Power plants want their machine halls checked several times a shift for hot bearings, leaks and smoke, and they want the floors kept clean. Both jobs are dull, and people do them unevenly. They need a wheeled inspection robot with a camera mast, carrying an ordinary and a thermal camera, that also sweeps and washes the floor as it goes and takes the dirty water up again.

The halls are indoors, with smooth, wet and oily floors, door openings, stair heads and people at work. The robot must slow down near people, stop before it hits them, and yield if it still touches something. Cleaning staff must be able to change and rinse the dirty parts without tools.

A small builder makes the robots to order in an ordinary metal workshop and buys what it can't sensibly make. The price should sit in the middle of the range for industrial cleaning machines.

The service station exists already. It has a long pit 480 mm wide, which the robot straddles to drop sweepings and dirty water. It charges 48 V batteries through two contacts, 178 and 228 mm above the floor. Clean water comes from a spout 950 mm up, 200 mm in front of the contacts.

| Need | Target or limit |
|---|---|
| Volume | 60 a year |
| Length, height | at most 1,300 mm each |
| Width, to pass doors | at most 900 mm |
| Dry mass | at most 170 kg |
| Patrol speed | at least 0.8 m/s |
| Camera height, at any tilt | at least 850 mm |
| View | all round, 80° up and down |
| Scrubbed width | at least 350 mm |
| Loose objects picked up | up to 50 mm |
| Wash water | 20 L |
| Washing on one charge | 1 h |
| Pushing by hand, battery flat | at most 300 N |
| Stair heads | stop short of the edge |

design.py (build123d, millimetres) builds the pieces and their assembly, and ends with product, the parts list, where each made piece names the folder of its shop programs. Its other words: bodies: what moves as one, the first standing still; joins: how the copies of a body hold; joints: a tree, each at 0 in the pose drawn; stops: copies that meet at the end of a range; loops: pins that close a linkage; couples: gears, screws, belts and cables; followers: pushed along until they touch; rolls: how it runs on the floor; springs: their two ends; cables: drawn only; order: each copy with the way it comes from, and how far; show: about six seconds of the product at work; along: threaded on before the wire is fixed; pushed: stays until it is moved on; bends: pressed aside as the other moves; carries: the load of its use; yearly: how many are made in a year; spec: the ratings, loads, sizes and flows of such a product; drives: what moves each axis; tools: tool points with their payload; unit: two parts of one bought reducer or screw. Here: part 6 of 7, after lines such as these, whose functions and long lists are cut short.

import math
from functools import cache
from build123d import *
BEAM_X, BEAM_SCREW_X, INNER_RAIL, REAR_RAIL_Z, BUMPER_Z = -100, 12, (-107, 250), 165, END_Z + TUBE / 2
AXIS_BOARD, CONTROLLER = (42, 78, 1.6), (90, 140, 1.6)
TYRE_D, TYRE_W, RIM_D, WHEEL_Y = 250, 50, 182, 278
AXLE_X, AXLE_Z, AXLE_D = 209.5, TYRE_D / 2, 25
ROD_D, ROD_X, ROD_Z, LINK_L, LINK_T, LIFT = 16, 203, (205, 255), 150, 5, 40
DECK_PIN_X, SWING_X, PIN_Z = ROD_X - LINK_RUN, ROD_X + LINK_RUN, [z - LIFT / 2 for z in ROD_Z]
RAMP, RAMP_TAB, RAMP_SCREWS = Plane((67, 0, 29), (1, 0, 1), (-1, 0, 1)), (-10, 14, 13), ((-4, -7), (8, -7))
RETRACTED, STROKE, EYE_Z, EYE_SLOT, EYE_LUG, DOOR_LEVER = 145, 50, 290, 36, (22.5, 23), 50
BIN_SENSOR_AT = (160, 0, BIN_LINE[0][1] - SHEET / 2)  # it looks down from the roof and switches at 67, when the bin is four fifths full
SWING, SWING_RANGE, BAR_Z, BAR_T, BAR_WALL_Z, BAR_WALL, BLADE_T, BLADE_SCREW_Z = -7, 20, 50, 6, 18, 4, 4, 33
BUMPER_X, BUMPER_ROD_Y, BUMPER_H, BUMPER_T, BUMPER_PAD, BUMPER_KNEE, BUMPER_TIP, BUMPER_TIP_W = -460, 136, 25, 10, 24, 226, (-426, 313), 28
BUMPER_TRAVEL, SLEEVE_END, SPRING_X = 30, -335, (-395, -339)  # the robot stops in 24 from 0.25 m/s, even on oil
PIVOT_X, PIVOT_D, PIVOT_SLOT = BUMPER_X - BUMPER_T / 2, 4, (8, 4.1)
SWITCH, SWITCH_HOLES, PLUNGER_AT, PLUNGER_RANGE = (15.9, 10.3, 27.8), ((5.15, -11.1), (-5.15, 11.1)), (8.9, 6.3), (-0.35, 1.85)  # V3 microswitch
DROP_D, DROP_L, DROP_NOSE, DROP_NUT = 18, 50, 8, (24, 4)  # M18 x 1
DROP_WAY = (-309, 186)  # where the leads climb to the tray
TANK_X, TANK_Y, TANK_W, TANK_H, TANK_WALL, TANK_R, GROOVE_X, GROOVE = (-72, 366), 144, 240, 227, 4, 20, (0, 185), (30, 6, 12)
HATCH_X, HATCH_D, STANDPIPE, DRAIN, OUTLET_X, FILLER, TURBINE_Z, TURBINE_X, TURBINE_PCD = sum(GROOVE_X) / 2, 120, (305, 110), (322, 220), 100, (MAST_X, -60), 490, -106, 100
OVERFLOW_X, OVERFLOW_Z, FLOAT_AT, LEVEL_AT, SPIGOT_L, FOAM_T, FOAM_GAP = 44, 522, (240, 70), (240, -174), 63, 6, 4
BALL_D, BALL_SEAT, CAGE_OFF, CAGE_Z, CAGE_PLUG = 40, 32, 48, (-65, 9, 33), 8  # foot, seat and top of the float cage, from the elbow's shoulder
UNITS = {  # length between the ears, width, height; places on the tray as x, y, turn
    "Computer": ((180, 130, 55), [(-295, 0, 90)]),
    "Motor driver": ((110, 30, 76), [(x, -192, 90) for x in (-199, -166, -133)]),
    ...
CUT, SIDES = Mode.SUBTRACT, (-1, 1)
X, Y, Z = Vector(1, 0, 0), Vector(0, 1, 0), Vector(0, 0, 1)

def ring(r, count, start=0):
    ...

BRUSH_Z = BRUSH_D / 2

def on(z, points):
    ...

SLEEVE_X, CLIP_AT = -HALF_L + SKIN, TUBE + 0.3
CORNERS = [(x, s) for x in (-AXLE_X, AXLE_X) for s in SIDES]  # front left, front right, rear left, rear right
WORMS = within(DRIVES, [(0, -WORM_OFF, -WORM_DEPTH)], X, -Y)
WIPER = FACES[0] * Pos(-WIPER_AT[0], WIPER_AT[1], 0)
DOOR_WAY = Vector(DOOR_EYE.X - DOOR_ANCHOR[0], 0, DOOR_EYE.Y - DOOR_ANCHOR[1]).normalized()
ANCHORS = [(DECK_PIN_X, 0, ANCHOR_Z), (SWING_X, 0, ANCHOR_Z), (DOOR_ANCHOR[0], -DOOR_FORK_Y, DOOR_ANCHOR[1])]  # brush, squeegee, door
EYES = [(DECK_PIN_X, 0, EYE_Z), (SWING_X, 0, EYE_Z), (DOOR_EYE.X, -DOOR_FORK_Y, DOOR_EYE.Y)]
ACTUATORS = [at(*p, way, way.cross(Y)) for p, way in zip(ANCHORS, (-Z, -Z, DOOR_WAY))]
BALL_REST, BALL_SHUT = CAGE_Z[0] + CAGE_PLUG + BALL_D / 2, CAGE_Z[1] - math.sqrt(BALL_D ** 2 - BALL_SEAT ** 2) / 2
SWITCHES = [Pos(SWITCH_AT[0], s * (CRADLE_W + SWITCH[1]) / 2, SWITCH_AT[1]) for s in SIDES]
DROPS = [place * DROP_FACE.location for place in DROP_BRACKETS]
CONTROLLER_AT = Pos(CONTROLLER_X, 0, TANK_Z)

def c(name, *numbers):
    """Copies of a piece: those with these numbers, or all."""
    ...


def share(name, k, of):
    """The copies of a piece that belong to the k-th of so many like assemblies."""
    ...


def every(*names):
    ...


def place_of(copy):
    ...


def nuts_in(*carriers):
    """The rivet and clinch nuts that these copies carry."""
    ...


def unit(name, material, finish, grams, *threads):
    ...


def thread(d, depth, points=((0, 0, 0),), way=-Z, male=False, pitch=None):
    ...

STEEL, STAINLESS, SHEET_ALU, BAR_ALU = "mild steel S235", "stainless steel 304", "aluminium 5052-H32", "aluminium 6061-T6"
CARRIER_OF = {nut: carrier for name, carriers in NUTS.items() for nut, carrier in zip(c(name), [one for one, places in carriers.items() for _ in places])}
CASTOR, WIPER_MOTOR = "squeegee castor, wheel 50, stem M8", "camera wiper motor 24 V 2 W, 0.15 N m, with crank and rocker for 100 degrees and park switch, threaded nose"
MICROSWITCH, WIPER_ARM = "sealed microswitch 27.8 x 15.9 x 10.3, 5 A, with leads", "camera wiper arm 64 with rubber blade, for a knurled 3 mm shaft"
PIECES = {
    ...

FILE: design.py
    "Radio": unit("WLAN and 5G router 24 V 8 W", "steel", "black paint", 280),
    "Motor driver": unit("servo driver 48 V, 25 A, 50 A peak, CAN, with two-channel safe torque off and a 24 V inlet for its brake output", "aluminium", "black paint", 420),
    "Converter": unit("DC converter 48 V to 24 V 15 A", "aluminium", "aluminium", 300),
    "Contactor": unit("DC contactor 48 V 100 A, coil 24 V, with mirror contact", "plastic and copper", "black plastic", 380),
    "Safety relay": unit("configurable safety relay 24 V, twelve two-channel inputs, speed and direction monitor for two encoders, four safe outputs, contacts 6 A", "plastic", "yellow plastic", 350),
    "Branch fuse": unit("electronic fuse 24 V 20 A, five ways, each set from 1 to 10 A", "plastic and copper", "grey plastic", 110),
    "Charge diode": unit("ideal-diode module 60 V 20 A", "aluminium", "aluminium", 110),
    "Precharge unit": unit("precharge module 60 V, 22 ohm 25 W, with fuse, 24 V relay and a contact for a charged bus", "aluminium", "aluminium", 140),
    "Brake buffer": unit("buffer battery 24 V 0.8 Ah, NiMH, with charger, 2 A fuse and two diode-coupled outputs", "plastic", "grey plastic", 280),
    "Fuse block": unit("fuse block 58 V 100 A, two buses of four ways, with return bar", "plastic and copper", "black plastic", 260),
    "Mast coupler": unit("flanged coupler with keyed sockets, for Ethernet and two poles", "plastic", "black plastic", 20),
    "Fan": unit("axial fan 92 x 25, 24 V 3 W, 85 m3/h, IP55", "PBT", "black plastic", 110),

    "Bumper switch": unit(MICROSWITCH, "PBT", "black plastic", 6.1),
    "Switch plunger": unit(MICROSWITCH, "PBT", "red plastic", 0.1),
    "Pump": unit("diaphragm pump 24 V 15 W, 1.5 L/min, push-in ports for 10 mm tube", "plastic and steel", "black plastic", 380),
    "Water valve": unit("solenoid valve 24 V 5 W, normally closed, push-in ports for 10 mm tube", "plastic and copper", "white plastic", 110),
    "Spray elbow": unit("push-in elbow for 10 mm tube", "acetal", "grey plastic", 14),
    "Turbine": unit("brushless bypass vacuum turbine 48 V 500 W with driver and discharge horn", "aluminium and steel", "aluminium", 2000, thread(5, 10, on(0, ring(TURBINE_PCD / 2, 4, 45)))),
    "Drain valve": unit("motorised ball valve DN20, 24 V 3 W, self-closing, tank thread M30, with outlet hose", "PVC", "grey plastic", 260, thread(30, 11, male=True)),
    "Small grommet": unit("tank grommet 22 / 16", "rubber EPDM", "black rubber", 3),
    "Large grommet": unit("tank grommet 46 / 40", "rubber EPDM", "black rubber", 10),
    "Hatch": unit("ribbed push-in tank lid 120 with sealing bead", "TPE", "black plastic", 90),
    "Strainer": unit("tank strainer 16 with push-in side port for 10 mm tube", "PP", "white plastic", 14),
    "Hose grommet": unit("tank grommet 22 / 12", "rubber EPDM", "black rubber", 4),
    "Cable grommet": unit("cable grommet 22, for a 6 and a 4 mm cable", "rubber EPDM", "black rubber", 5),
    "Funnel grommet": unit("hose grommet 22 / 12, for a 6 mm wall", "rubber EPDM", "black rubber", 4),
    "Mast grommet": unit("sleeve grommet 25 / 22, for a 14 mm wall", "rubber EPDM", "black rubber", 5),
    "Silencer": unit("blower exhaust silencer 70 mm with washable foam demister and a rubber socket for a 40 mm horn", "rubber EPDM", "black rubber", 110),
    "Hose cuff": unit("cuff of a 40 mm stretch hose", "rubber EPDM", "grey rubber", 18),
    "Hose clip": unit("quick-release lever hose clip for 46 mm, band 9", STAINLESS, "stainless steel", 16),
    "Drain seal": unit("flat seal 30.5 x 42 x 2", "rubber EPDM", "black rubber", 1.5),
    "Flat seal": unit("flat seal 22.5 x 34 x 2", "rubber EPDM", "black rubber", 1.2),
    "Door bush": unit("plain bush 16 x 18 x 5", "bronze", "bronze", 2),
    "Float switch": unit("float switch 24 V, stem 16", "PP", "white plastic", 15),
    "Level switch": unit("float switch 24 V, two levels, stem 16 x 200", "PP", "white plastic", 30),
    "Float ball": unit("hollow float ball 40", "PP", "white plastic", 18),
    "Cage plug": unit("ribbed plug for a 41 mm bore", "rubber EPDM", "black rubber", 15),
    "Suction elbow": unit("rubber elbow 40, 90 degrees", "rubber EPDM", "black rubber", 70),
    "Castor head": unit(CASTOR, "steel", "zinc steel", 40, thread(8, 15, way=Z, male=True)),
    "Castor fork": unit(CASTOR, "steel", "zinc steel", 60),
    "Castor wheel": unit(CASTOR, "rubber and PP", "grey rubber", 30),
    "Guide roller": unit("guide roller 76 x 17, bore 8", "TPU", "#8f8d88 plastic", 80),
    "Shoulder screw": unit("shoulder screw ISO 7379, 8 x 25, M6", STAINLESS, "stainless steel", 17, thread(6, 11, male=True)),
    "Star knob": unit("star knob 40, stud M6 x 12", "PA6 and stainless steel", "black plastic", 22, thread(6, 12, male=True)),
    "Strap latch": unit("blade strap latch", STAINLESS, "stainless steel", 40),
}
PIECES["Funnel"]["inside"] = "aluminium"

WHEELS = ("front left wheel", "front right wheel", "rear left wheel", "rear right wheel")
NAMES = dict(zip(SIDES, ("left", "right")))
BRUSH_FRAME = every("Left cheek", "Right cheek", "Brush hood", "Ramp", "Spray bar", "Spray nipple") + c("Lift lug", 1, 2)
BLADES = every("Rear blade", "Front blade", "Long strap", "Short strap", "Front strap", "Strap latch", "Blade screw", "Latch screw")


def worm_set(k):
    """The fixed parts of the pan (0) or tilt (1) drive."""
    return [copy for name in ("Worm cheek", "Cheek screw", "Worm bearing outer", "Stepper case", "Stepper screw", "Head belt", "Encoder case", "Encoder screw", "Axis board") for copy in share(name, k, 2)] \
        + c("Standoff")[3 * k:3 * k + 3] + c("Board screw")[3 * k:3 * k + 3]


BODIES = {
    "frame": c("Side plate"),
    **{name: (c("Front axle") + c("Rear axle"))[k:k + 1] + (c("Long key", k + 1) + c("Reducer output", k + 1) if k < 2 else [])
       + [copy for piece in ("Axle bearing inner", "Axle spacer", "Short key", "Sprocket", "Sprocket screw", "Tyre", "Wheel rim", "Wheel centre", "Hub washer", "Hub screw") for copy in share(piece, k, 4)] for k, name in enumerate(WHEELS)},
    **{f"{side} servo": c("Servo rotor", k) + c("Reducer pinion", k) for k, side in enumerate(NAMES.values(), 1)},
    **{name: share("Link", k, 4) + (c("Long tie") + c("Short tie"))[k:k + 1] for k, name in enumerate(("lower brush link", "upper brush link", "lower squeegee link", "upper squeegee link"))},
    "brush deck": BRUSH_FRAME + every("Ramp lip", "Ramp screw", "Flap", "Flap strap", "Flap screw", "Brush housing", "Brush bearing outer", "Brush screw", "Brush stator", "Brush motor screw", "Brush belt", "Deck rod")
    + every("Stainless clinch nut", "Spray elbow", "Idler plate", "Idler bar", "Deck skid") + c("Thumb screw", 1, 2) + share("Rod washer", 1, 3) + share("Rod screw", 1, 3) + c("Eye pin", 4) + c("Eye clip", 4),
    "brush": every("Roller brush", "Brush hub", "Drive pin", "Brush bearing inner", "Brush pulley", "Brush pulley screw"),
    "brush rotor": every("Brush rotor", "Motor pulley", "Motor pulley screw"),
    "carrier": every("Swing post", "Stop plate", "Stop pin", "Swing washer", "Swing screw", "Carrier pin") + c("Lift lug", 3, 4) + share("Rod washer", 2, 3) + share("Rod screw", 2, 3) + c("Eye pin", 5) + c("Eye clip", 5),
    "squeegee": every("Swing arm", "Swing boss", "Centring fork", "Swing bush", "Star knob", "Squeegee plate", "Suction port", "Rear wall", "Front wall", "Castor bracket", "Castor head", "Castor nut") + BLADES
    + c("Shoulder screw", 1, 2) + c("Hose cuff", 1) + c("Hose clip", 1),
    "centring roller": c("Centring roller"),
    "float ball": c("Float ball"),
    **{f"{side} {body}": c(piece, k) for k, side in enumerate(NAMES.values(), 1) for body, piece in (("castor", "Castor fork"), ("castor wheel", "Castor wheel"), ("roller", "Guide roller"))},
    "door": every("Bin door", "Door rib", "Door bush") + c("Eye pin", 6) + c("Eye clip", 6),
    **{f"{name} actuator": c("Actuator case", k) for k, name in enumerate(("brush", "squeegee", "door"), 1)},
    **{f"{name} ram": c("Actuator rod", k) for k, name in enumerate(("brush", "squeegee", "door"), 1)},
    **{f"{side} plunger": c("Switch plunger", k) for k, side in enumerate(NAMES.values(), 1)},
    **{f"{side} rod": [f"{piece}-{k}" for piece in ("Bumper rod", "Bumper pin", "Bumper flag", "Flag nut")] for k, side in enumerate(NAMES.values(), 1)},
    "bumper": every("Bumper bar", "Bumper pad"),
    "head": every("Head body", "Pan shaft", "Turntable", "Table screw", "Table nut", "Slip ring rotor", "Head gasket", "Head lid", "Breather", "Bearing cup", "Cup screw") + worm_set(1) + c("Lid screw")[:8] + c("Hub set screw", 1)
    + c("Head bearing inner", 1, 2) + c("Head bearing outer", 3, 4) + c("Head seal", 2, 3) + c("Worm wheel", 1) + c("Wheel set screw", 1) + c("Encoder disc", 1),
    "cameras": every("Tilt shaft", "Camera hub", "Camera hub screw", "Zoom box", "Thermal box", "Zoom face", "Thermal face", "Camera back", "Zoom module", "Thermal module", "Module screw", "Zoom window", "Thermal window",
                     "Camera gasket", "Camera lamp", "Wiper motor", "Blanking plug") + c("Lid screw")[8:] + c("Hub set screw", 2, 3) + c("Head bearing inner", 3, 4) + c("Worm wheel", 2) + c("Wheel set screw", 2) + c("Encoder disc", 2),
    **{f"{name} worm": c("Worm", k + 1) + share("Worm bearing inner", k, 2) + c("Worm pulley", k + 1) + c("Pulley screw", 2 * k + 2) for k, name in enumerate(("pan", "tilt"))},
    **{f"{name} rotor": c("Stepper rotor", k + 1) + c("Stepper pulley", k + 1) + c("Pulley screw", 2 * k + 1) for k, name in enumerate(("pan", "tilt"))},
    "wiper": every("Wiper shaft", "Wiper arm", "Wiper blade"),
}


def joint(name, on_body, moves, point, axis, span=None, kind="hinge", **more):
    return {"name": name, "type": kind, "on": on_body, "moves": moves, "at": Vector(point), "axis": axis, **({"range": span} if span else {}), **more}


def spindle(name, on_body, copy, moves=None, **more):
    """A hinge about a copy's own axis."""
    return joint(name, on_body, moves or name, place_of(copy).origin, place_of(copy).z_dir, **more)


STROKES = {"brush lift": [LIFT - STROKE, LIFT], "squeegee lift": [LIFT - STROKE, LIFT], "bin door": [0, STROKE]}  # under 0 the lifts let go
JOINTS = [
    *[joint(name, "frame", name, (x, s * WHEEL_Y, AXLE_Z), -Y) for name, (x, s) in zip(WHEELS, CORNERS)],
    *[spindle(f"{side} servo", "frame", f"Servo rotor-{k}") for k, side in enumerate(NAMES.values(), 1)],
    spindle("pan", "frame", "Pan shaft-1", "head", span=[-180, 180]),
    spindle("tilt", "head", "Tilt shaft-1", "cameras", span=[-90, 90]),
    *[spindle(f"{name} {part}", body, f"{piece}-{k}") for k, (name, body) in enumerate((("pan", "frame"), ("tilt", "head")), 1) for part, piece in (("worm", "Worm"), ("rotor", "Stepper rotor"))],
    joint("wiper", "cameras", "wiper", WIPER.position, X, [0, 100]),
    *[joint(f"{level} {name} link", "frame", f"{level} {name} link", (ROD_X, 0, z), way) for name, way in (("brush", Y), ("squeegee", -Y)) for level, z in zip(("lower", "upper"), ROD_Z)],
    joint("deck pin", "lower brush link", "brush deck", (DECK_PIN_X, 0, PIN_Z[0]), Y),
    joint("carrier pin", "lower squeegee link", "carrier", (SWING_X, 0, PIN_Z[0]), Y),
    joint("door hinge", "frame", "door", (ROD_X, 0, ROD_Z[0]), -Y),
    *[joint(f"{name} anchor", "frame", f"{name} actuator", point, Y) for name, point in zip(("brush", "squeegee", "door"), ANCHORS)],
    *[joint(name, f"{body} actuator", f"{body} ram", point, -Plane(place).z_dir, span, "slide")
      for (name, span), body, point, place in zip(STROKES.items(), ("brush", "squeegee", "door"), EYES, ACTUATORS)],
    joint("brush", "brush deck", "brush", (0, 0, BRUSH_Z), -Y),
    spindle("brush rotor", "brush deck", "Brush rotor-1"),
    joint("swing", "carrier", "squeegee", (SWING_X, 0, BAR_Z), Z, [-SWING_RANGE - SWING, SWING_RANGE - SWING]),
    *[spindle(f"{side} {body}", parent.format(side), f"{piece}-{k}") for k, side in enumerate(NAMES.values(), 1)
      for body, parent, piece in (("castor", "squeegee", "Castor fork"), ("castor wheel", "{} castor", "Castor wheel"), ("roller", "squeegee", "Guide roller"))],
    spindle("centring roller", "frame", "Centring roller-1"),
    spindle("float ball", "frame", "Float ball-1", span=[0, BALL_SHUT - BALL_REST], kind="slide", holds_by="load"),
    *[joint(f"{side} rod", "frame", f"{side} rod", (SLEEVE_X, s * BUMPER_ROD_Y, BUMPER_Z), X, [0, BUMPER_TRAVEL], "slide") for s, side in NAMES.items()],
    joint("bumper", "left rod", "bumper", (PIVOT_X, -BUMPER_ROD_Y, BUMPER_Z), Z),
    *[joint(f"{side} plunger", "frame", f"{side} plunger", place.position + Z * PLUNGER_AT[1], X, list(PLUNGER_RANGE), "slide") for side, place in zip(NAMES.values(), SWITCHES)],
]


def joined(how, ones, others):
    """Each of the ones to the others, in even shares."""
    count = max(len(ones), len(others))
    return [[ones[k * len(ones) // count], others[k * len(others) // count], how] for k in range(count)]


JOINS = [
    # MIG fillets
    *[pair for plate in c("Side plate") for pair in joined("weld", [plate], every("Deck rail", "Bumper rail", "Rear rail", "Inner rail", "Cross beam", "Mast beam"))],
    *joined("weld", c("Corner post"), c("Deck rail")), *joined("weld", c("Corner post"), c("Top rail")), *joined("weld", c("Corner post"), c("Side rail") * 2),
    *joined("weld", c("Corner post"), every("Bumper rail", "Rear rail")), *joined("weld", c("Panel stay"), c("Side plate")),
    *joined("weld", c("Mast post"), every("Mast beam", "Front arm", "Rear arm", "Mast plate")), *joined("weld", c("Eye lug"), every("Front arm", "Rear arm") + c("Deck rail", 2)),
    *joined("weld", c("Rod hanger"), c("Mast beam")), *joined("weld", c("Roller block"), c("Rear rail")), *joined("weld", c("Link"), every("Long tie", "Short tie")),
    *joined("weld", c("Sensor bracket"), c("Side plate")),
    # TIG seams
    *[pair for cheek in every("Left cheek", "Right cheek") for pair in joined("weld", [cheek], every("Brush hood", "Spray bar"))],
    *joined("weld", c("Brush hood"), c("Lift lug", 1, 2) + c("Spray bar")), *joined("weld", c("Spray bar"), c("Spray nipple")), *joined("weld", c("Idler plate"), c("Idler bar")),
    *joined("weld", c("Swing post"), c("Lift lug", 3, 4) + c("Stop plate")), *joined("weld", c("Stop plate"), c("Stop pin")),
    *joined("weld", c("Bin roof"), c("Bin side")), *joined("weld", c("Bin lip"), c("Bin side")), *joined("weld", c("Bin door"), c("Door rib")),
    *joined("weld", c("Swing arm"), every("Swing boss", "Centring fork")), *joined("weld", c("Standpipe"), every("Standpipe cap", "Standpipe flange")),
    *joined("weld", c("Squeegee plate"), every("Rear wall", "Front wall", "Suction port", "Castor bracket")),
    *joined("weld", c("Box hood"), every("Box cheek", "Rear panel")), *joined("weld", c("Rear panel"), c("Box cheek")),
    *joined("weld", c("Pedestal front"), every("Pedestal rear", "Pedestal foot", "Pedestal top")), *joined("weld", c("Pedestal rear"), every("Pedestal foot", "Pedestal top")),
    *[[nut, carrier, "crimp" if "rivet" in nut else "press"] for nut, carrier in CARRIER_OF.items()],  # a clinch nut's toothed ring drives the sheet into its groove
    # Inner rings but the brush's are js5 transition fits against shoulders, and the encoder discs have clamping hubs
    *joined("press", c("Axle bearing outer"), c("Axle housing")), *joined("press", c("Axle bearing inner"), every("Front axle", "Rear axle")), *joined("press", c("Axle seal"), c("Axle housing")),
    *joined("press", c("Brush bearing outer"), c("Brush housing")), *joined("press", c("Brush bearing inner"), c("Brush hub")), *joined("press", c("Drive pin"), c("Brush hub")),
    *joined("press", c("Head bearing outer"), c("Neck") * 2 + c("Bearing cup")), *joined("press", c("Head bearing inner"), every("Pan shaft", "Tilt shaft")), *joined("press", c("Head seal"), every("Neck", "Bearing cup")),
    *joined("press", c("Worm bearing outer"), c("Worm cheek")), *joined("press", c("Worm bearing inner"), c("Worm")), *joined("press", c("Encoder disc"), every("Pan shaft", "Tilt shaft")),
    *joined("press", c("Wiper arm"), c("Wiper shaft")), *joined("press", c("Door bush"), c("Door rib")), *joined("press", c("Swing bush"), c("Swing boss")), *joined("press", c("Bumper sleeve"), c("Bumper rail")),
    *joined("press", c("Bumper pin"), c("Bumper rod")), *joined("crimp", c("Tank insert"), c("Recovery tank")),
    *joined("press", c("Spray elbow"), c("Spray nipple")),  # a toothed collet grips the stem
    *joined("clamp", c("Hose clip"), c("Hose cuff") + c("Suction elbow", 1)),
    # Rubber lids, plugs and grommets also catch behind the wall with a bead
    *joined("press", c("Blanking plug"), every("Zoom box", "Thermal box")), *joined("press", c("Mast grommet"), c("Pedestal foot")), *joined("press", c("Silencer"), c("Turbine")),
    *joined("press", c("Hatch"), every("Clean tank", "Recovery tank")), *joined("press", c("Small grommet"), every("Clean tank", "Recovery tank", "Clean tank")), *joined("press", c("Large grommet"), c("Recovery tank")),
    *joined("press", c("Small grommet"), every("Strainer", "Float switch", "Level switch")), *joined("press", c("Hose grommet"), c("Clean tank")), *joined("press", c("Funnel grommet"), c("Pan base")),
    *joined("press", c("Cable grommet"), c("Cover")), *joined("press", c("Standpipe"), c("Large grommet", 1) + c("Suction elbow", 1)), *joined("press", c("Turbine"), c("Suction elbow", 2)),
    *joined("press", c("Hose cuff"), c("Suction port") + c("Suction elbow", 1)), *joined("press", c("Float cage"), c("Suction elbow", 2) + c("Cage plug")),
    # Neck, turntable, cups and camera hubs lie in a bead of flange sealant, which is not drawn
    *joined("glue", c("Slip ring rotor"), c("Pan shaft")), *joined("glue", c("Strap pad"), c("Tank strap")), *joined("glue", c("Ramp lip"), c("Ramp")), *joined("glue", c("Tank door seal"), c("Tank door")),
    *joined("glue", c("Cover cleat"), c("Cover")), *joined("glue", c("Bumper pad"), c("Bumper bar")), *joined("glue", c("Side patch"), c("Side panel", 1)), *joined("glue", c("Speaker"), c("Front panel")),
    *joined("glue", c("Antenna rod"), c("Antenna base")), *joined("glue", c("Zoom face"), every("Zoom window", "Camera lamp")), *joined("glue", c("Thermal face"), c("Thermal window")),
]


def put(copies, way=None, travel=None):
    return {"put": copies, **({"from": way, "travel": travel} if way else {})}


def lead_in(copies, *moves):
    """A step of several straight moves, given from the place outward."""
    return {"put": copies, "path": list(moves)}


def axially(copies, travel, sense=1):
    """Steps that bring copies in along their own axes; those that come the same way go together."""
    ways = {}
    for copy in copies:
        ways.setdefault(tuple(round(v, 4) for v in place_of(copy).z_dir * sense), []).append(copy)
    return [put(group, way, travel) for way, group in ways.items()]


def aside(name, *steps):
    return {"group": name, "steps": [s for step in steps for s in (step if isinstance(step, list) else [step])]}


def with_nuts(copy):
    """A sheet piece, built aside with its clinch nuts."""
    return aside(copy, put([copy]), axially(nuts_in(copy), 15))


def bearing(name, k, travel, sense=1):
    return axially([f"{name} bearing outer-{k}", f"{name} bearing inner-{k}"], travel, sense)


def hub_steps(k):
    out, shaft = Y * CORNERS[k][1], (c("Front axle") + c("Rear axle"))[k:k + 1]
    return [aside(f"hub {k + 1}", put(c("Axle housing", k + 1)), bearing("Axle", 2 * k + 1, 60), put(c("Axle spacer", k + 1), out, 50), bearing("Axle", 2 * k + 2, 40), put(c("Circlip", k + 1), out, 20),
                  put(c("Axle seal", k + 1), out, 20), put(shaft, -out, 80), put(c("Short key", 2 * k + 1) + c("Long key")[k:k + 1], Z, 20), lead_in(c("Short key", 2 * k + 2), Z * 4.2, out * 40)),
            put([f"@hub {k + 1}"], out, 160), put(share("Housing bolt", k, 4), out, 30), put(c("Sprocket", k + 1), -out, 135 if k < 2 else 40), put(c("Sprocket screw", k + 1), Z, 25)]


def reducer_steps(k):
    out = Y * SIDES[k]
    return [aside(f"reducer {k + 1}", put([f"Reducer {part}-{k + 1}" for part in ("case", "output", "pinion")]), put(c("Torque arm", k + 1), out, 20), put(share("Arm screw", k, 2), out, 30)),
            put([f"@reducer {k + 1}"], -out, 105), put(c("Torque sleeve", k + 1), Z, 60), put(c("Torque bolt", k + 1), -out, 70), put(c("Torque nut", k + 1), out, 25)]


def drop_steps(k):
    beam = Plane(DROPS[k]).z_dir
    return [aside(f"drop sensor {k + 1}", put(c("Drop sensor", k + 1)), put(c("Sensor nut", 2 * k + 1), beam, 20)),
            lead_in([f"@drop sensor {k + 1}"], beam * -15, Z * 560), lead_in(c("Sensor nut", 2 * k + 2), beam * (DROP_NOSE + 1), Z * -80)]


def link_group(k):
    return aside(f"link {k + 1}", put((c("Long tie") + c("Short tie"))[k:k + 1]), put(c("Link", 2 * k + 1), -Y, 20), put(c("Link", 2 * k + 2), Y, 20))


def pin_steps(k):
    return [put(c("Eye pin", k), -Y, 45), put(c("Eye clip", k), -X, 15)]


def rod_ends(k):
    return axially(share("Rod washer", k, 3), 15) + axially(share("Rod screw", k, 3), 20)


def cassette(k):
    """Worm and wheel are coated for life with 2 g of synthetic gear grease, NLGI 2, of a kind that suits bronze."""
    n, out = k + 1, Plane(WORMS[k]).z_dir
    return aside(f"worm drive {n}", put(c("Worm cheek", 2 * n - 1)), put(c("Stepper case", n) + c("Stepper rotor", n), -out, 40), put(share("Stepper screw", k, 2), out, 20), bearing("Worm", 2 * n - 1, 20, -1),
                 put(c("Worm", n), -out, 60), bearing("Worm", 2 * n, 20, -1), put(c("Worm cheek", 2 * n), -out, 20), put(c("Stepper pulley", n) + c("Worm pulley", n), out, 25),
                 axially(share("Pulley screw", k, 2), 15), {"put": c("Head belt", n), "in_place": "wound"},
                 put(c("Standoff")[3 * k:3 * n], -out, 15), put(c("Axis board", n), -out, 15), put(c("Board screw")[3 * k:3 * n], -out, 15))


def camera_steps(k, box, face, module):
    out = Y * SIDES[k]
    return [aside(box, put(c(box)), lead_in(c("Camera hub", k + 1), out * 30, X * -130), put(share("Camera hub screw", k, 2), -out, 20), put(c("Blanking plug", k + 1), out, 15)),
            put(["@" + box], out, 50), put(c("Hub set screw", k + 2), -X, 90), put(c(module), -X, 120), put(share("Module screw", k, 2), -Z, 20),
            put(c("Camera gasket", k + 1), -X, 20), put(["@" + face], -X, 50)]


ORDER = [
    put(c("Side plate", 1)), put(every("Inner rail", "Cross beam", "Mast beam"), Y, 40), put(c("Side plate", 2), Y, 40),
    put(c("Deck rail", 1) + c("Bumper rail"), -X, 40), put(c("Deck rail", 2) + c("Rear rail"), X, 40), put(c("Corner post", 1, 3) + c("Panel stay", 1), -Y, 60), put(c("Corner post", 2, 4) + c("Panel stay", 2), Y, 60),
    put(c("Top rail"), Z, 50), put(c("Side rail"), Z, 50), put(c("Mast post"), Z, 50), put(c("Front arm"), -X, 40), put(c("Rear arm"), X, 40), put(c("Mast plate"), Z, 30),
    put(every("Rod hanger", "Roller block", "Sensor bracket"), -Z, 290), put(c("Eye lug", 1, 2, 3, 4), -Z, 440), lead_in(c("Eye lug", 5, 6), Z * -30, X * 70), *axially(every("Large rivet nut", "Small rivet nut"), 20),
    *[step for k in range(4) for step in hub_steps(k)], *[put(c("Tensioner case", k) + c("Tensioner shoe", k), -Z, 250) for k in (1, 2)], put(c("Chain slipper"), -Z, 170),
    *axially(every("Slipper screw", "Tensioner screw"), 25), *drop_steps(0), *drop_steps(1), *reducer_steps(0), *reducer_steps(1),

    put(c("Actuator case", 1) + c("Actuator rod", 1), -Z, 480), *pin_steps(1),
    put(c("Actuator case", 2) + c("Actuator rod", 2), -Z, 480), *pin_steps(2), lead_in(c("Actuator case", 3) + c("Actuator rod", 3), DOOR_WAY * 30, Z * -300), *pin_steps(3),
    link_group(2), link_group(3), aside("arm", put(c("Swing arm")), put(c("Swing boss"), -Z, 20), put(c("Centring fork"), Z, 20), axially(c("Swing bush"), 20)),
    aside("carrier", put(c("Swing post")), put(c("Lift lug", 3, 4), Z, 20), put(c("Stop plate"), -Z, 50), put(c("Stop pin"), -Z, 20), put(["@link 3"], -X, 40), put(["@link 4"], -X, 40), put(c("Carrier pin"), -Y, 60), rod_ends(2),
          put(["@arm"], -Z, 70), put(c("Swing washer"), -Z, 30), put(c("Swing screw"), -Z, 30)),
    put(c("Centring roller"), X, 30), put(c("Shoulder screw", 3), X, 45), put(["@carrier"], -Z, 290), *pin_steps(5),
    link_group(0), link_group(1), put(["@link 2"], -Z, 290), put(["@link 1"], -Z, 290),
    aside("bin sensor", put(c("Bin sensor")), put(c("Sensor nut", 5), -Z, 20)),
    aside("bin", put(c("Bin roof")), put(c("Bin side", 1), -Y, 20), put(c("Bin lip"), Y, 20), put(c("Bin side", 2), Y, 20), put(["@bin sensor"], Z, 20), put(c("Sensor nut", 6), -Z, 20)), put(["@bin"], -Z, 290),
    aside("door", put(c("Bin door")), put(c("Door rib"), X, 30), put(c("Door bush"), Y, 10)), lead_in(["@door"], X * 4, Z * -240),
    put(c("End spacer"), X, 220), *[lead_in(c(name), X * -50, Z * 470) for name in ("Short spacer", "Long spacer")],
    put(c("Cross rod"), -Y, 520), *rod_ends(0), *pin_steps(6),
    with_nuts("Left deck-1"), with_nuts("Right deck-1"), put(["@Left deck-1"], X, 520), lead_in(["@Right deck-1"], Z * 14, X * 520), put(c("Deck screw", 1, 2, 3, 4, 7, 8), Z, 20), put(every("Pump", "Water valve"), -Z, 60), put(c("Pump screw"), -Z, 15),
    *[aside(f"brush end {k}", put(c("Brush hub", k)), axially(c("Drive pin", k), 45), axially(c("Brush housing", k), 40, -1), bearing("Brush", k, 40, -1)) for k in (1, 2)],
    aside("Ramp-1", put(c("Ramp")), axially(nuts_in("Ramp-1") + c("Ramp lip"), 15)), aside("spray bar", put(c("Spray bar")), put(c("Spray nipple"), Z, 20)),
    aside("brush deck", put(c("Brush hood")), axially(nuts_in("Brush hood-1"), 15), put(["@spray bar"], -Z, 40), put(c("Left cheek"), -Y, 20), put(c("Right cheek"), Y, 20), put(c("Lift lug", 1, 2) + c("Spray elbow"), Z, 30),
          put(c("Flap"), -X, 20), put(c("Flap strap"), -X, 20), put(c("Flap screw"), -X, 20), put(["@brush end 1"], Y, 40), put(["@Ramp-1"], RAMP.z_dir * -1, 40), put(c("Deck skid"), -Z, 40),
          axially(share("Brush screw", 0, 2) + c("Ramp screw"), 25),
          put(every("Brush stator", "Brush rotor"), Y, 30), put(c("Brush motor screw"), -Y, 20), put(every("Motor pulley", "Brush pulley"), -Y, 25), axially(every("Motor pulley screw", "Brush pulley screw"), 50),
          {"put": c("Brush belt"), "in_place": "wound"}),
    put(["@brush deck"], -Z, 290), put(c("Deck rod"), -Y, 480), *rod_ends(1), *pin_steps(4), {"put": c("Chain"), "in_place": "threaded"}, put(c("Chain guard"), -Z, 140), *axially(c("Guard screw"), 15),
    *[step for k, (x, s) in enumerate(CORNERS, 1) for step in (put([f"{piece}-{k}" for piece in ("Tyre", "Wheel rim", "Wheel centre")], Y * s, 70), put(c("Hub washer", k), Y * s, 15), put(c("Hub screw", k), Y * s, 30))],

    aside("cradle", put(c("Battery cradle")), *[put(c("Bumper switch", k) + c("Switch plunger", k), Z, 60) for k in (1, 2)], axially(c("Switch screw"), 25), axially(c("Switch nut"), 15)), lead_in(["@cradle"], X * -4, Z * 42, X * -340), *axially(c("Cradle screw"), 20),
    with_nuts("Electronics tray-1"), lead_in(["@Electronics tray-1"], Z * 3, X * -320), put(every("Charge diode", "Precharge unit"), -X, 50), put(c("Deck screw", 5, 6) + c("Rail unit screw"), Z, 25),
    aside("clean tank", put(c("Clean tank")), axially(c("Small grommet", 1, 3) + c("Hose grommet"), 20), axially(c("Strainer"), 25), put(c("Level switch"), Z, 215), put(c("Hatch", 1), Z, 25)),
    aside("recovery tank", put(c("Recovery tank")), axially(c("Small grommet", 2) + c("Large grommet"), 20), put(c("Drain seal"), -Z, 15), put(c("Drain valve"), -Z, 25),
          lead_in(c("Drain nut"), Z * 205, Vector(HATCH_X - DRAIN[0], TANK_Y - DRAIN[1]), Z * 40), put(c("Float switch"), Z, 95)),
    *[lead_in([tank], Z * 70, X * -205, Z * 320) for tank in ("@clean tank", "@recovery tank")],
    aside("standpipe", put(c("Standpipe")), put(c("Standpipe cap"), Z, 15), put(c("Standpipe flange"), -Z, 60)), put(["@standpipe"], -Z, 500), put(c("Standpipe nut"), -Z, 20),
    aside("elbow", put(c("Suction elbow", 1)), put(c("Hose clip", 3), Z, 25), axially(c("Hose cuff", 2), 30), axially(c("Hose clip", 2), 35)), put(["@elbow"], -Z, 35),
    *[put([f"Servo {part}-{k}" for part in ("stator", "rotor", "brake", "encoder")], Z, 320) for k in (1, 2)], put(c("Servo screw"), Z, 25),
    put(every(*UNITS), Z, 160), put(c("Radio"), Z, 100), put(c("Unit screw"), Z, 15), put(c("Standoff")[6:], Z, 15), put(c("Controller board"), Z, 150), put(c("Board screw")[6:], Z, 15),
    aside("turbine", put(c("Turbine bracket")), put(c("Turbine"), -X, 60), put(c("Turbine screw"), X, 20)),
    lead_in(["@turbine"], X * -33, Z * 280), put(c("Turbine foot screw"), Z, 25),
    aside("intake", put(c("Float cage")), put(c("Float ball"), -Z, 60), put(c("Cage plug"), -Z, 15), put(c("Suction elbow", 2), -Z, 30)),
    lead_in(["@intake"], X * 30, Vector(HATCH_X, -CAGE_OFF / 2), Z * 130), put(c("Hatch", 2), Z, 25),
    aside("right panel", put(c("Right panel")), axially(nuts_in("Right panel-1"), 15), put(every("Fan", "Brake buffer"), -Y, 40), put(every("Fan screw", "Buffer screw", "Release switch"), Y, 40),
          put(every("Fan nut", "Buffer nut") + c("Small nut", 6), -Y, 35)),
    put(c("Side panel"), -Y, 50), put(["@right panel"], Y, 50), put(c("Side patch"), -Y, 10), *axially(every("Side screw", "Flange screw"), 15),
    *[step for k in (0, 1) for step in (aside(f"strap {k + 1}", put(c("Tank strap", k + 1)), put(share("Strap pad", k, 2), -Z, 15)), lead_in([f"@strap {k + 1}"], Z * 20, X * -40, Z * 170))], put(c("Strap screw"), Z, 20), put(c("Tank insert"), Y, 25),

    *map(with_nuts, c("Cover cleat")),
    aside("cover", put(c("Cover")), [put(["@" + cleat], -Z, 60) for cleat in c("Cover cleat")], axially(c("Flat seal", 1), 15), axially(c("Status lamp"), 30), axially(c("Small nut", 3), 25, -1), *[put(c("Antenna base", k) + c("Antenna rod", k), Z, 25) for k in (1, 2, 3, 4)],
          put(c("Spare bulkhead"), Z, 25), put(c("Antenna nut"), -Z, 20), put(c("Antenna plug"), -Z, 20),
          put(c("Scanner bracket"), Z, 20), put(every("Bracket screw", "Cable grommet"), Z, 20), put(c("Bracket nut"), -Z, 20), put(every("Scanner body", "Scanner hood"), Z, 100), axially(c("Scanner screw"), 15)),
    put(["@cover"], Z, 200), *[lead_in(share("Cleat screw", k, 2), Z * -45, X * 50 * s) for k, s in enumerate(SIDES)],
    put(c("Battery"), -X, 300), put(c("Battery screw"), -Z, 20),  # it is changed behind the front panel
    aside("front", put(c("Front panel")), axially(nuts_in("Front panel-1"), 15), put(c("Speaker"), X, 20), put(c("Grille") + c("Sonar", 1, 2) + every("Power button", "Key switch", "Reset button"), -X, 45), put(c("Grille screw") + c("Sonar nut", 1, 2), -X, 30),
          put(c("Large nut", 1, 2, 5) + c("Small nut", 1, 2), X, 45)),
    put(c("Bumper sleeve"), -X, 80), put(c("Sleeve clip"), X, 40), put(c("Bumper spring"), -X, 80), put(["@front"], -X, 50), put(c("Panel screw")[:7], -X, 15),
    aside("bumper", put(c("Bumper bar")), put(c("Bumper rod"), X, 20), put(c("Bumper pin"), Z, 30), put(c("Bumper pad"), -X, 60)), put(["@bumper"], -X, 90),
    *[lead_in(c(name), X * 16, Z * -100) for name in ("Bumper flag", "Flag nut")],
    aside("squeegee", put(c("Squeegee plate")), put(every("Rear wall", "Front wall"), -Z, 30), put(every("Suction port", "Castor bracket"), Z, 30), put(c("Rear blade"), -Z, 60), put(c("Front blade"), -Z, 60),
          put(every("Long strap", "Short strap", "Front strap"), -Z, 60), put(c("Strap latch"), X, 20), axially(every("Blade screw", "Latch screw"), 15),
          *[put([f"Castor {part}-{k}" for part in ("head", "fork", "wheel")], -Z, 30) for k in (1, 2)], put(every("Castor nut", "Guide roller"), Z, 30), put(c("Shoulder screw", 1, 2), Z, 45)),
    put(["@squeegee"], X, 200), put(c("Star knob"), Z, 25), put(c("Hose cuff", 1), Z, 30), put(c("Hose clip", 1), Z, 35),
    aside("rear", put(c("Rear panel")), put(c("Box cheek"), X, 20), put(c("Box hood"), X, 160), put(c("Sonar", 3, 4) + every("Charging socket", "Charging plate"), X, 45), put(c("Sonar nut", 3, 4) + every("Charging strip", "Plate screw"), X, 30),
          put(c("Strip screw"), X, 30), put(c("Large nut", 3, 4, 6) + every("Strip nut", "Plate nut"), -X, 45), *[put(c(name), -X, 25) for name in ("Ring lug", "Lug washer", "Lug nut")]),
    put(["@rear"], X, 160), put(c("Panel screw")[7:], X, 15),

    with_nuts("Pedestal front-1"), with_nuts("Pedestal rear-1"),
    aside("pedestal", put(c("Pedestal foot")), put(["@Pedestal front-1"], -X, 90), put(c("Pedestal top"), X, 70), put(["@Pedestal rear-1"], X, 90), axially(c("Stop button"), 55), axially(c("Small nut", 4), 45, -1),
          lead_in(c("Mast coupler"), X * 30, Z * 200), lead_in(c("Coupler screw"), Z * 15, X * 30, Z * 200),
          put(c("Pan base"), Z, 20), put(c("Base screw")[:4], -Z, 20), put(c("Funnel bracket"), X, 20), lead_in(every("Funnel screw", "Funnel grommet"), X * 15, Z * -50), put(c("Funnel nut"), -X, 15),
          put(c("Funnel"), Z, 20), put(c("Flat seal", 2), Z, 40), put(c("Funnel drain"), Z, 55), put(c("Small nut", 5), -Z, 55)),
    put(c("Cover spacer"), Z, 15), put(["@pedestal"], Z, 30), put(every("Pedestal screw", "Mast grommet"), Z, 30),
    cassette(0), aside("neck", put(c("Neck")), bearing("Head", 1, 40), put(c("Pan spacer"), Z, 30), bearing("Head", 2, 20), put(c("Head seal", 1), Z, 15)),
    aside("pan drive", put(c("Pan deck")), put(["@worm drive 1"], -Z, 20), put(share("Cheek screw", 0, 2), Z, 20), put(["@neck"], Z, 30), put(c("Neck screw"), -Z, 15),
          lead_in(c("Encoder case", 1) + c("Encoder disc", 1), Z * -1, X * 90), put(share("Encoder screw", 0, 2), -Z, 25), put(c("Worm wheel", 1), X, 90), put(c("Pan shaft"), Z, 70), axially(c("Wheel set screw", 1), 20),
          put(every("Slip ring stator", "Slip ring rotor"), -Z, 70), put(c("Slip ring stay"), X, 50), put(every("Stay screw", "Slip ring screw"), -Z, 15)),
    put(c("Base gasket"), Z, 15), put(["@pan drive"], Z, 110), put(c("Base screw")[4:], Z, 20), *axially(c("Pedestal door"), 15), *axially(c("Door screw"), 15),  # the mast is plugged in before the door is shut
    cassette(1), *[aside(f"cup {k}", put(c("Bearing cup", k)), bearing("Head", k + 2, 20), axially(c("Head seal", k + 1), 15)) for k in (1, 2)],
    aside("Zoom face", put(c("Zoom face")), put(c("Zoom window"), -X, 15), put(c("Camera lamp"), X, 15), put(every("Wiper motor", "Wiper shaft"), X, 25), put(every("Wiper arm", "Wiper blade"), -X, 15)),
    aside("Thermal face", put(c("Thermal face")), put(c("Thermal window"), -X, 15)),
    aside("head", put(c("Head body")), put(c("Turntable"), -Z, 20), put(c("Table screw"), -Z, 25), put(c("Table nut"), Z, 15), put(c("Breather"), -Y, 15), lead_in(["@cup 1"], Y * 5, X * 110), lead_in(["@cup 2"], Y * -5, X * 110), axially(c("Cup screw"), 20),
          put(c("Encoder case", 2) + c("Encoder disc", 2), X, 110), put(share("Encoder screw", 1, 2), -Y, 25), lead_in(c("Worm wheel", 2), Y * -4, X * 110), put(c("Tilt shaft"), -Y, 150), put(c("Wheel set screw", 2), -X, 70),
          lead_in(["@worm drive 2"], Z * -14, X * 130), put(share("Cheek screw", 1, 2), Y, 20),
          camera_steps(0, "Zoom box", "Zoom face", "Zoom module"), camera_steps(1, "Thermal box", "Thermal face", "Thermal module"), axially(share("Lid screw", 1, 3), 20)),
    put(["@head"], Z, 30), *axially(c("Hub set screw", 1), 50),
    # The head goes on open: the slip ring's leads are plugged to those of the cameras and the tilt board, and then it is shut.
    *axially(c("Head gasket") + c("Camera gasket", 3, 4), 20), *axially(every("Head lid", "Camera back"), 20), *axially(share("Lid screw", 0, 3) + share("Lid screw", 2, 3), 20),
    # What is changed or rinsed goes in last, from the right side and without tools, with the robot standing on the floor.
    aside("idler", put(c("Idler plate")), put(c("Idler bar"), Y, 15), put(["@brush end 2"], -Y, 40), put(share("Brush screw", 1, 2), Y, 20)),
    put(c("Roller brush"), Y, 520), put(["@idler"], Y, 160), put(c("Thumb screw", 1, 2), Y, 110), put(c("Brush door"), Y, 15), put(c("Silencer"), Y, 100), put(c("Debris basket"), Y, 190),
    *[step for k in (1, 2) for step in (aside(f"tank door {k}", put(c("Tank door", k)), put(c("Tank door seal", k), -Y, 15)), put([f"@tank door {k}"], Y, 50))], put(c("Thumb screw")[2:], Y, 50),
]

PLUGS = {"supply": (-35, 50), "drives": (-35, -50), "computer": (-35, -35), "front left sonar": (-35, -20), "front right sonar": (-35, -5), "relay": (-35, 10), "lamp": (-35, 25),
         "mast": (-15, 60), "turbine": (15, 60), "charging": (-15, -60), "rear left sonar": (15, -60), "pump": (35, -50), "bin door": (35, -35), "brush lift": (35, -20),
         "squeegee lift": (35, -5), "float": (35, 10), "rear right sonar": (35, 25), "water valve": (35, 40), "drain valve": (35, 55),
         "stop contact": (0, -42), "cameras": (12, 27), "level": (-10, -20), "dock": (12, 44), "bin level": (-14, 25)}  # sockets on the controller board


def plug(name):
    return (CONTROLLER_AT * Pos(*PLUGS[name], 6 + CONTROLLER[2])).position


def to(on=None, **coordinates):
    """A cable's next corner: the coordinates that change, and the body that carries it from there on."""
    return on, coordinates


def cable(d, start, *runs, body="frame", finish="black rubber"):
    """Straight runs with a bend of 3.2 diameters' radius at each corner."""
    bodies, points = [body], [Vector(start)]
    for on_body, change in runs:
        bodies.append(on_body or bodies[-1])
        points.append(Vector(*[change.get(axis, value) for axis, value in zip("xyz", points[-1])]))
    ways = [(b - a).normalized() for a, b in zip(points, points[1:])]
    through = [[body, points[0], ways[0]]]
    for carrier, corner, u, v in zip(bodies[1:], points[1:], ways, ways[1:]):
        reach = 3.2 * d * math.tan(math.acos(u.dot(v)) / 2)
        through += [[carrier, corner - u * reach, u], [carrier, corner + v * reach, v]]
    return {"d": d, "finish": finish, "through": through + [[bodies[-1], points[-1], ways[-1]]]}


def hose(d, start, *runs):
    return cable(d, start, *runs, finish="grey rubber")


def drop_lead(k, *runs):
    """A drop sensor's lead: out of its tail, and on from the foot of its way up."""
    tail, beam = (DROPS[k] * Pos(0, 0, DROP_NOSE - DROP_L)).position, Plane(DROPS[k]).z_dir
    return cable(4, tail, to(x=DROP_WAY[0], y=SIDES[k] * DROP_WAY[1], z=tail.Z + (DROP_WAY[0] - tail.X) * beam.Z / beam.X), *runs)

# Rails
#   48 V, 100 A peak: battery with its own 125 A fuse, in single 16 mm2 cores to the drive contactor and the fuse block's return bar.
#   48 V live bus, from the contactor's battery stud: converter (fuse 10 A, 1.5 mm2), key switch (2 A), hand socket and charging contactor (15 A, 2.5 mm2 each).
#     The hand socket charges a flat battery with the key off. The upper strip feeds the charging contactor through the charge diode, so the battery never holds it live:
#     the controller measures the dock's voltage ahead of the diode, and closes that contactor only between 50 and 56 V.
#   48 V drive bus, behind the drive contactor: each wheel driver (fuse 40 A, 6 mm2), brush driver and turbine (15 A, 1.5 mm2 each).
#     The precharge unit fills their 4 mF through 22 ohm (2.5 A, 0.4 s); the contactor closes at 95 %, and only if its mirror contact has shown it open.
#   24 V, 15 A: converter, in 2.5 mm2 to the branch fuse; the key switch enables it. Its ways: controller (10 A, 1.5 mm2), computer with router and scanner (4 A, 0.75 mm2),
#     safety relay with the brakes and drop sensors (4 A, 0.75 mm2), fan and brake buffer (1 A, 0.25 mm2 each). On the controller: sensors 1 A; valves, lamp and coil 1.5 A; pump 1.5 A; mast 2 A.
#   24 V drives, 6 A: from the controller through a contact of the safety relay and back, to the actuators, the pump and both axis boards. A second contact feeds the brakes.
#   12 V, 2 A: made from 24 V on the controller, for the cameras and their lamps (0.75 A).
#   3.3 V, 0.5 A: made from 24 V on the controller and on each axis board.
# Loads and inputs
#   Wheel servos, 19 A, 38 A peak, with their 24 V brakes: left and right driver, one cable each; encoders on a second cable.
#   Brush motor, 8 A, and its Hall sensors: third driver. Turbine, 10 A: its own driver, speed from the controller.
#   Three actuators, 2 A each: H-bridges on the controller. Pump, valves, lamp and charging contactor: its low-side outputs.
#   Four sonars, the bin's level sensor and the float switches of both tanks: controller inputs. Scanner, router and speaker: computer. Four antennas: router.
#   Pan and tilt steppers, 1.5 A, and their absolute encoders: one axis board each. RS-485 runs from the controller to the pan board, and on to the tilt board.
#   Slip ring: 24 V drives, RS-485 and 12 V on two ways each, and each camera's Ethernet on four. Lamps: outputs of the zoom camera. Wiper and its park switch: tilt board.
# Stopping
#   The safety relay reads the stop button, both bumper switches, the scanner's fields, the front sonars, both drop sensors, the release switch and the second output of both wheel encoders.
#   Every stop takes the torque off all three drivers on two channels and opens both 24 V contacts, so that the brakes close. The stop button also drops the drive contactor.
#   Fields are measured from the scanner, which stands 0.5 m behind the bumper's face. From 0.8 m/s on oil: 0.5 + 0.16 to stop + 0.08 to respond + 0.1 tolerance, so 0.9 m; at 0.25 m/s, 0.65 m.
#   The relay itself holds the speed to 0.8 m/s, and to 0.25 m/s in reverse.
#   It also holds it to 0.25 m/s, from which the bumper's stroke stops the robot, while the scanner's 2 m field is taken or a front sonar sees anything low within 1.2 m.
#   A drop sensor's outputs are on only while it finds the floor within 25 of level. At a stair head it stops the robot from 0.8 m/s on oil in 0.19 m, short of the edge.
#   After a bumper, drop or field stop the relay lets the robot back off by itself, and no more: 0.3 m, both sides in reverse, at 0.1 m/s. Any forward count or more speed stops it again.
#   Nothing mutes bumper, drop sensors or field. The reset button only acknowledges the stop button, as it is let go.
#   The release switch on the right panel holds the torque off and feeds both brakes from the buffer (0.9 A, 45 min), whatever the main battery, its fuses or the stop button do.
#     The reducers run backwards, so the robot is then pushed with about 200 N.
# The leads part at the mast coupler, and at keyed 1.25 mm plugs behind the head's rear lid, which pass the hollow shafts.
# Plugs, and the ties that hold each cable to the frame every 150 mm, are not drawn
CABLES = [
    cable(8, (-308, 100, 275), to(y=130), to(z=425), to(x=-345, y=172), to(z=393)),  # battery to drive contactor
    cable(8, (-308, 100, 255), to(y=160), to(z=405), to(y=220), to(z=373)),  # battery to return bar
    cable(8, (-328, 168, 393), to(z=420), to(y=222), to(z=373)),  # battery stud to live bus
    cable(8, (-353, 138, 393), to(z=450), to(x=-338, y=248), to(z=373)),  # drive contactor to drive bus
    cable(9, (-298, 250, 373), to(z=500), to(y=70), to(x=-280, y=30), to(y=-241), to(x=-199), to(z=409)),  # drive bus to left driver
    cable(9, (-284, 250, 373), to(z=515), to(y=-241), to(x=-166), to(z=409)),  # drive bus to right driver
    cable(6, (-257, 252, 373), to(z=530), to(y=-241), to(x=-133), to(z=409)),  # drive bus to brush driver
    cable(7, (-200, -165, 409), to(z=435), to(x=-275), to(z=395)),  # left motor and brake
    cable(7, (-165, -145, 409), to(z=450), to(x=-260), to(y=140), to(z=395)),  # right motor and brake
    cable(7, (-135, -145, 409), to(z=435), to(y=-15), to(x=-55), to(z=320), to(x=-5), to(y=-80), to(x=-55), to(y=-30), to(z=195, on="brush deck"), to(y=-86)),  # brush motor with its Hall sensors
    cable(6, (-280, 220, 373), to(z=480), to(y=165), to(x=-236)),  # drive bus to turbine
    cable(4, (-315, 235, 373), to(z=425), to(x=-390), to(y=-175), to(x=-340), to(z=393)),  # live bus to charging contactor
    cable(4, (-352, -150, 393), to(z=410), to(x=-382), to(z=367)),  # charging contactor to charge diode
    cable(4, (-386, -112, 367), to(z=407), to(x=-225), to(y=-190), to(z=295), to(x=410), to(z=255), to(x=546.8), to(y=-15), to(z=228), to(y=-47)),  # charge diode to upper strip
    cable(7, (-248, 240, 373), to(z=410), to(x=-222, y=194), to(z=295), to(x=240), to(x=275, z=280), to(x=440), to(x=480, y=180, z=253), to(x=529)),  # live bus and return bar to hand socket
    cable(3, (-380, -102, 367), to(z=405), to(x=-345), to(z=470), to(x=-150), to(y=20), to(x=-158, y=44), to(z=340.6)),  # voltage ahead of the diode, to the controller
    cable(6, (-270, 245, 373), to(z=400), to(y=190), to(x=-200), to(y=240), to(z=365)),  # live bus to converter
    cable(4, (540, 165, 253), to(y=110), to(z=151), to(x=546.8, y=15), to(z=178), to(y=47)),  # the socket's return to lower strip
    cable(5, (-184, 196, 365), to(z=386), to(y=158), to(z=369)),  # converter to branch fuse
    cable(6, (-192, 128, 369), to(z=412), to(x=-205, y=50), to(z=340.6)),  # branch fuse to controller
    cable(5, (-192, 142, 369), to(z=432), to(x=-240, y=75), to(z=388)),  # branch fuse to computer
    cable(4, (-170, 150, 369), to(z=402), to(x=-250), to(y=-185), to(z=430), to(y=-230), to(z=413)),  # branch fuse to safety relay
    cable(3, (-158, 146, 369), to(z=380), to(x=-155, y=262), to(y=273.5)),  # fan
    cable(3, (-162, 160, 369), to(z=393), to(y=204), to(x=-291, z=382), to(y=270.5)),  # branch fuse to brake buffer
    cable(3, (-335, 284, 394), to(z=416), to(x=-321)),  # brake buffer to release switch
    cable(3, (-275, 270.5, 390), to(y=187), to(z=370)),  # brake buffer to right brake
    cable(3, (-345, 270.5, 388), to(y=258), to(z=540), to(y=-165), to(x=-293), to(z=370)),  # brake buffer to left brake
    cable(3, (-310, 270, 416), to(y=200), to(z=550), to(y=-248), to(z=413)),  # release switch to safety relay
    cable(4, (-356, 178, 393), to(z=410), to(x=-384), to(z=367)),  # battery stud to precharge unit
    cable(4, (-382, 131, 367), to(z=410), to(x=-343), to(z=393)),  # precharge unit to the contactor's drive stud
    cable(3, (-334, -214, 413), to(z=432), to(x=-364), to(y=105), to(z=395), to(x=-384), to(z=367)),  # relay and contact of the precharge unit
    cable(3, (-322, -214, 413), to(z=487), to(y=135), to(z=393)),  # mirror contact of the drive contactor
    cable(4, (-240, -243, 385), to(x=-214)),  # torque off, to the left driver
    cable(3, (-200, -247, 365), to(y=-265), to(x=-165), to(y=-247)),  # torque off, left to right driver
    cable(3, (-165, -247, 352), to(y=-265), to(x=-135), to(y=-247)),  # torque off, right to brush driver
    cable(4, (-263, -180, 395), to(z=440), to(x=-270, y=-214), to(z=413)),  # left encoder to safety relay
    cable(4, (-282, 144, 395), to(z=463), to(x=-286, y=-214), to(z=413)),  # right encoder to safety relay
    cable(3, (-369, -170, 226), to(x=-309), to(z=445), to(x=-303, y=-214), to(z=413)),  # front left sonar to safety relay
    cable(3, (-369, 170, 226), to(x=-335), to(y=145), to(z=280), to(x=-306), to(z=520), to(x=-300, y=-244), to(z=413)),  # front right sonar to safety relay
    drop_lead(0, to(z=280), to(x=-300, y=-185, z=320), to(z=472), to(x=-316, y=-245), to(z=413)),  # left drop sensor to safety relay
    drop_lead(1, to(z=345), to(x=-317, z=385), to(z=525), to(x=-329, y=-245), to(z=413)),  # right drop sensor to safety relay
    cable(5, plug("stop contact"), to(z=480), to(y=-110), to(x=-243), to(y=-225), to(z=413)),  # 24 V drives, to the safety relay and back
    cable(3, (-240, -225, 400), to(x=-214)),  # 24 V for the left brake
    cable(3, (-257, -223, 413), to(z=445), to(y=-200), to(x=-166), to(z=409)),  # 24 V for the right brake
    cable(6, (-240, 45, 388), to(z=565), to(x=234), to(z=720), to(x=180, y=16), to(z=681)),  # computer to mast coupler: Ethernet
    cable(4, plug("cameras"), to(z=581), to(x=-100, y=40), to(x=228), to(z=700), to(x=180, y=4), to(z=681)),  # controller to mast coupler: 12 V
    cable(6, (180, -12, 681), to(z=800), to(x=234, y=0), to(z=876)),  # mast coupler to slip ring
    cable(3, (213, 39, 894), to(y=52), to(z=846), to(x=238, y=6), to(z=876)),  # pan board to slip ring: 24 V drives and RS-485
    cable(5, plug("mast"), to(z=590), to(y=100), to(x=240), to(y=40), to(z=675), to(x=290), to(z=825), to(x=210), to(z=853)),  # controller to pan board
    cable(4, (-265, -230, 413), to(z=595), to(x=205), to(y=35), to(x=235), to(z=665), to(x=205), to(y=0), to(z=752), to(x=260)),  # stop button
    cable(6, (-240, 15, 388), to(z=590), to(y=-50), to(x=30), to(y=0), to(z=660)),  # scanner
    cable(4, (-335, -230, 413), to(z=583), to(y=-100), to(x=37), to(y=0), to(z=660)),  # the scanner's field outputs
    cable(4, (-200, -210, 409), to(z=425), to(x=-245), to(y=-175), to(z=395)),  # left encoder
    cable(4, (-165, -165, 409), to(z=460), to(x=-260), to(y=175), to(z=395)),  # right encoder
    cable(4, plug("drives"), to(z=425), to(x=-235), to(y=-190), to(x=-200), to(z=409)),  # CAN to the drivers
    cable(3, (-200, -247, 395), to(y=-265), to(x=-165), to(y=-247)),  # CAN, left to right driver
    cable(3, (-165, -247, 380), to(y=-265), to(x=-135), to(y=-247)),  # CAN, right to brush driver
    cable(4, plug("computer"), to(z=405), to(x=-240), to(z=388)),  # CAN to the computer
    cable(4, (-280, -75, 388), to(z=435), to(y=-35), to(z=416)),  # router
    cable(3, (-350, 0, 388), to(z=410), to(x=-380), to(z=393)),  # speaker
    cable(5, plug("brush lift"), to(z=370), to(y=-60), to(x=-80), to(y=0), to(z=330), to(x=16), to(z=377, on="brush actuator")),  # brush actuator
    cable(5, plug("squeegee lift"), to(z=375), to(x=-60), to(z=325), to(y=-85), to(x=200), to(y=-10), to(z=285), to(x=314), to(z=377, on="squeegee actuator")),  # squeegee actuator
    cable(5, plug("bin door"), to(z=365), to(x=-160, y=-60), to(y=-104), to(z=295), to(x=-110), to(x=-80, y=-85), to(x=35), to(y=-180), to(x=278), to(z=257), to(y=-131, on="door actuator")),  # door actuator
    cable(4, plug("pump"), to(z=365), to(x=-95), to(y=-15), to(x=-65), to(z=300), to(y=-145), to(x=-28)),  # pump
    cable(4, plug("water valve"), to(z=370), to(y=5), to(x=-65), to(z=290), to(y=60), to(x=-22)),  # water valve
    cable(4, plug("drain valve"), to(z=375), to(y=10), to(x=-50), to(z=315), to(y=175), to(x=205), to(z=270), to(x=320), to(z=287.4)),  # drain valve
    cable(3, plug("float"), to(z=365), to(x=-80), to(y=70), to(z=568), to(x=228)),  # float switch
    cable(3, plug("level"), to(z=568), to(y=-174), to(x=228)),  # level switch
    cable(3, plug("bin level"), to(z=400), to(y=-7), to(x=-32), to(z=313), to(y=-60), to(x=BIN_SENSOR_AT[0]), to(y=0), to(z=BIN_SENSOR_AT[2] + DROP_L - DROP_NOSE)),  # bin sensor
    cable(3, plug("turbine"), to(z=490), to(x=-185), to(y=90), to(x=-255), to(y=125), to(x=-236)),  # turbine speed
    cable(3, plug("lamp"), to(z=360), to(x=-175, y=55), to(z=595), to(y=0), to(x=-70), to(z=613)),  # status lamp
    cable(4, plug("front left sonar"), to(z=360), to(x=-182, y=-50), to(y=-105), to(z=220), to(x=-305), to(y=-178), to(x=-369)),  # front left sonar
    cable(4, plug("front right sonar"), to(z=385), to(x=-218, y=15), to(y=120), to(x=-295), to(z=220), to(x=-350), to(y=178), to(x=-369)),  # front right sonar
    cable(4, plug("rear left sonar"), to(z=355), to(x=-168, y=-104), to(z=288), to(x=-100), to(x=-70, y=-90), to(x=275), to(y=-178), to(x=400), to(z=200), to(x=521)),  # rear left sonar
    cable(4, plug("rear right sonar"), to(z=360), to(x=-70), to(y=-5), to(z=320), to(y=150), to(x=205), to(z=290), to(x=400), to(z=200), to(y=178), to(x=521)),  # rear right sonar
    cable(3, plug("charging"), to(z=415), to(x=-325), to(y=-140), to(z=393)),  # coil of the charging contactor
    cable(3, plug("relay"), to(z=395), to(x=-245), to(y=-135), to(z=430), to(x=-280), to(y=-230), to(z=413)),  # state of the safety relay
    cable(3, (-295, -230, 413), to(z=455), to(x=-265), to(y=155), to(x=-320), to(z=393)),  # coil of the drive contactor
    cable(3, (-310, -230, 413), to(z=430), to(y=-195), to(x=-280), to(z=320), to(x=-350), to(y=-105), to(z=218), to(x=-380), to(y=-73)),  # reset button
    cable(3, (-325, -230, 413), to(z=430), to(x=-290), to(y=-190), to(z=315), to(x=-344), to(y=-110), to(z=115.6)),  # left bumper switch
    cable(3, (-340, -230, 390), to(x=-370), to(y=-120), to(x=-295), to(z=315), to(y=110), to(x=-344), to(z=115.6)),  # right bumper switch
    cable(3, (-380, 15, 270), to(y=116), to(x=-325), to(y=100)),  # power button wakes the battery
    cable(3, (-380, 73, 218), to(y=130), to(z=240), to(x=-295), to(z=390), to(y=220), to(z=373)),  # key switch
    cable(3, (-315, -40, 416), to(z=573), to(y=-207), to(x=266)),  # antenna 1
    cable(3, (-300, -15, 416), to(z=573), to(y=-125), to(x=190), to(x=220, y=-140), to(x=266)),  # antenna 2
    cable(3, (-300, 15, 416), to(z=573), to(y=125), to(x=190), to(x=220, y=140), to(x=266)),  # antenna 3
    cable(3, (-315, 40, 416), to(z=573), to(y=207), to(x=266)),  # antenna 4
    cable(3, (194, 39, 853), to(z=840), to(y=0), to(z=850)),  # pan motor
    cable(3, (221, 39, 924), to(x=244), to(y=20.7)),  # pan encoder
    cable(3, (237, 0, 913), to(z=988), to(x=290, y=-30), to(z=1065), to(x=273, y=-47), to(z=1042), to(y=-36), body="head"),  # slip ring to tilt board
    cable(3, (273, -36, 1026), to(y=-47), to(z=1003), to(x=245), to(y=-20), to(z=1013), body="head"),  # tilt motor
    cable(3, (273, 33, 1053), to(z=1066), to(x=257), body="head"),  # tilt encoder
    cable(3, (232, -2, 913), to(z=996), to(x=294, y=-20), to(z=1090), to(x=234, on="cameras"), to(z=1066), to(y=-94), to(x=285), to(y=-124, z=1050), to(x=250), body="head"),  # zoom camera
    cable(3, (232, 2, 913), to(z=1001), to(x=294, y=-10), to(z=1090), to(x=234, on="cameras"), to(z=1066), to(y=94), to(x=270), to(y=122, z=1054), to(x=228), body="head"),  # thermal camera
    cable(3, (215, -110, 1068), to(z=1084), to(x=185, y=-103), to(x=162), body="cameras"),  # inner lamp
    cable(3, (215, -139, 1068), to(z=1084), to(x=162), body="cameras"),  # outer lamp
    cable(3, (273, 21, 1043), to(x=288), to(y=-15, z=1084), to(x=234, on="cameras"), to(z=1063), to(y=-88), to(x=212), to(x=202, y=-85, z=1048), to(x=190), body="head"),  # wiper motor
    hose(12, (361, 0, 866), to(x=348), to(x=314, y=-22), to(x=250), to(z=760), to(x=234, y=-40, z=700), to(z=630), to(y=-60, z=595), to(z=545)),  # funnel to clean tank
    hose(12, (OVERFLOW_X, -45, OVERFLOW_Z), to(y=12), to(x=-40), to(z=279), to(y=116), to(x=-142), to(z=45)),  # vent and overflow
    hose(10, (87, -144, 313), to(x=40)),  # strainer to pump
    hose(10, (-13, -92, 305), to(y=30)),  # pump to valve
    hose(10, (0, 60, 274), to(z=191), to(x=-38.3, y=155.9, on="brush deck")),  # valve to spray bar
    hose(40, (351.8, 81.2, 255), to(x=516.4, y=-20.2, on="squeegee"), to(z=95)),  # squeegee to recovery tank
    hose(25, (322, 220, 269.4), to(z=130)),  # drain
]


product = {
    "name": "Inspection and floor-washing robot",
    "yearly": 60,
    "pieces": PIECES,
    "bodies": BODIES,
    "joins": JOINS,
    "joints": JOINTS,
    "loops": [
        {"between": ["upper brush link", "brush deck"], "at": [DECK_PIN_X, 0, PIN_Z[1]], "axis": Y},
        {"between": ["upper squeegee link", "carrier"], "at": [SWING_X, 0, PIN_Z[1]], "axis": Y},
        # the lifts' pins lie at the upper ends of slots, and go down them when deck and squeegee rest on the floor
        *[{"between": [f"{name} ram", body], "at": point, "axis": Y} for name, body, point in zip(("brush", "squeegee", "door"), ("brush deck", "carrier", "door"), EYES)],
        {"between": ["bumper", "right rod"], "at": [PIVOT_X, BUMPER_ROD_Y, BUMPER_Z], "axis": Z, "type": "slot", "along": Y},
    ],
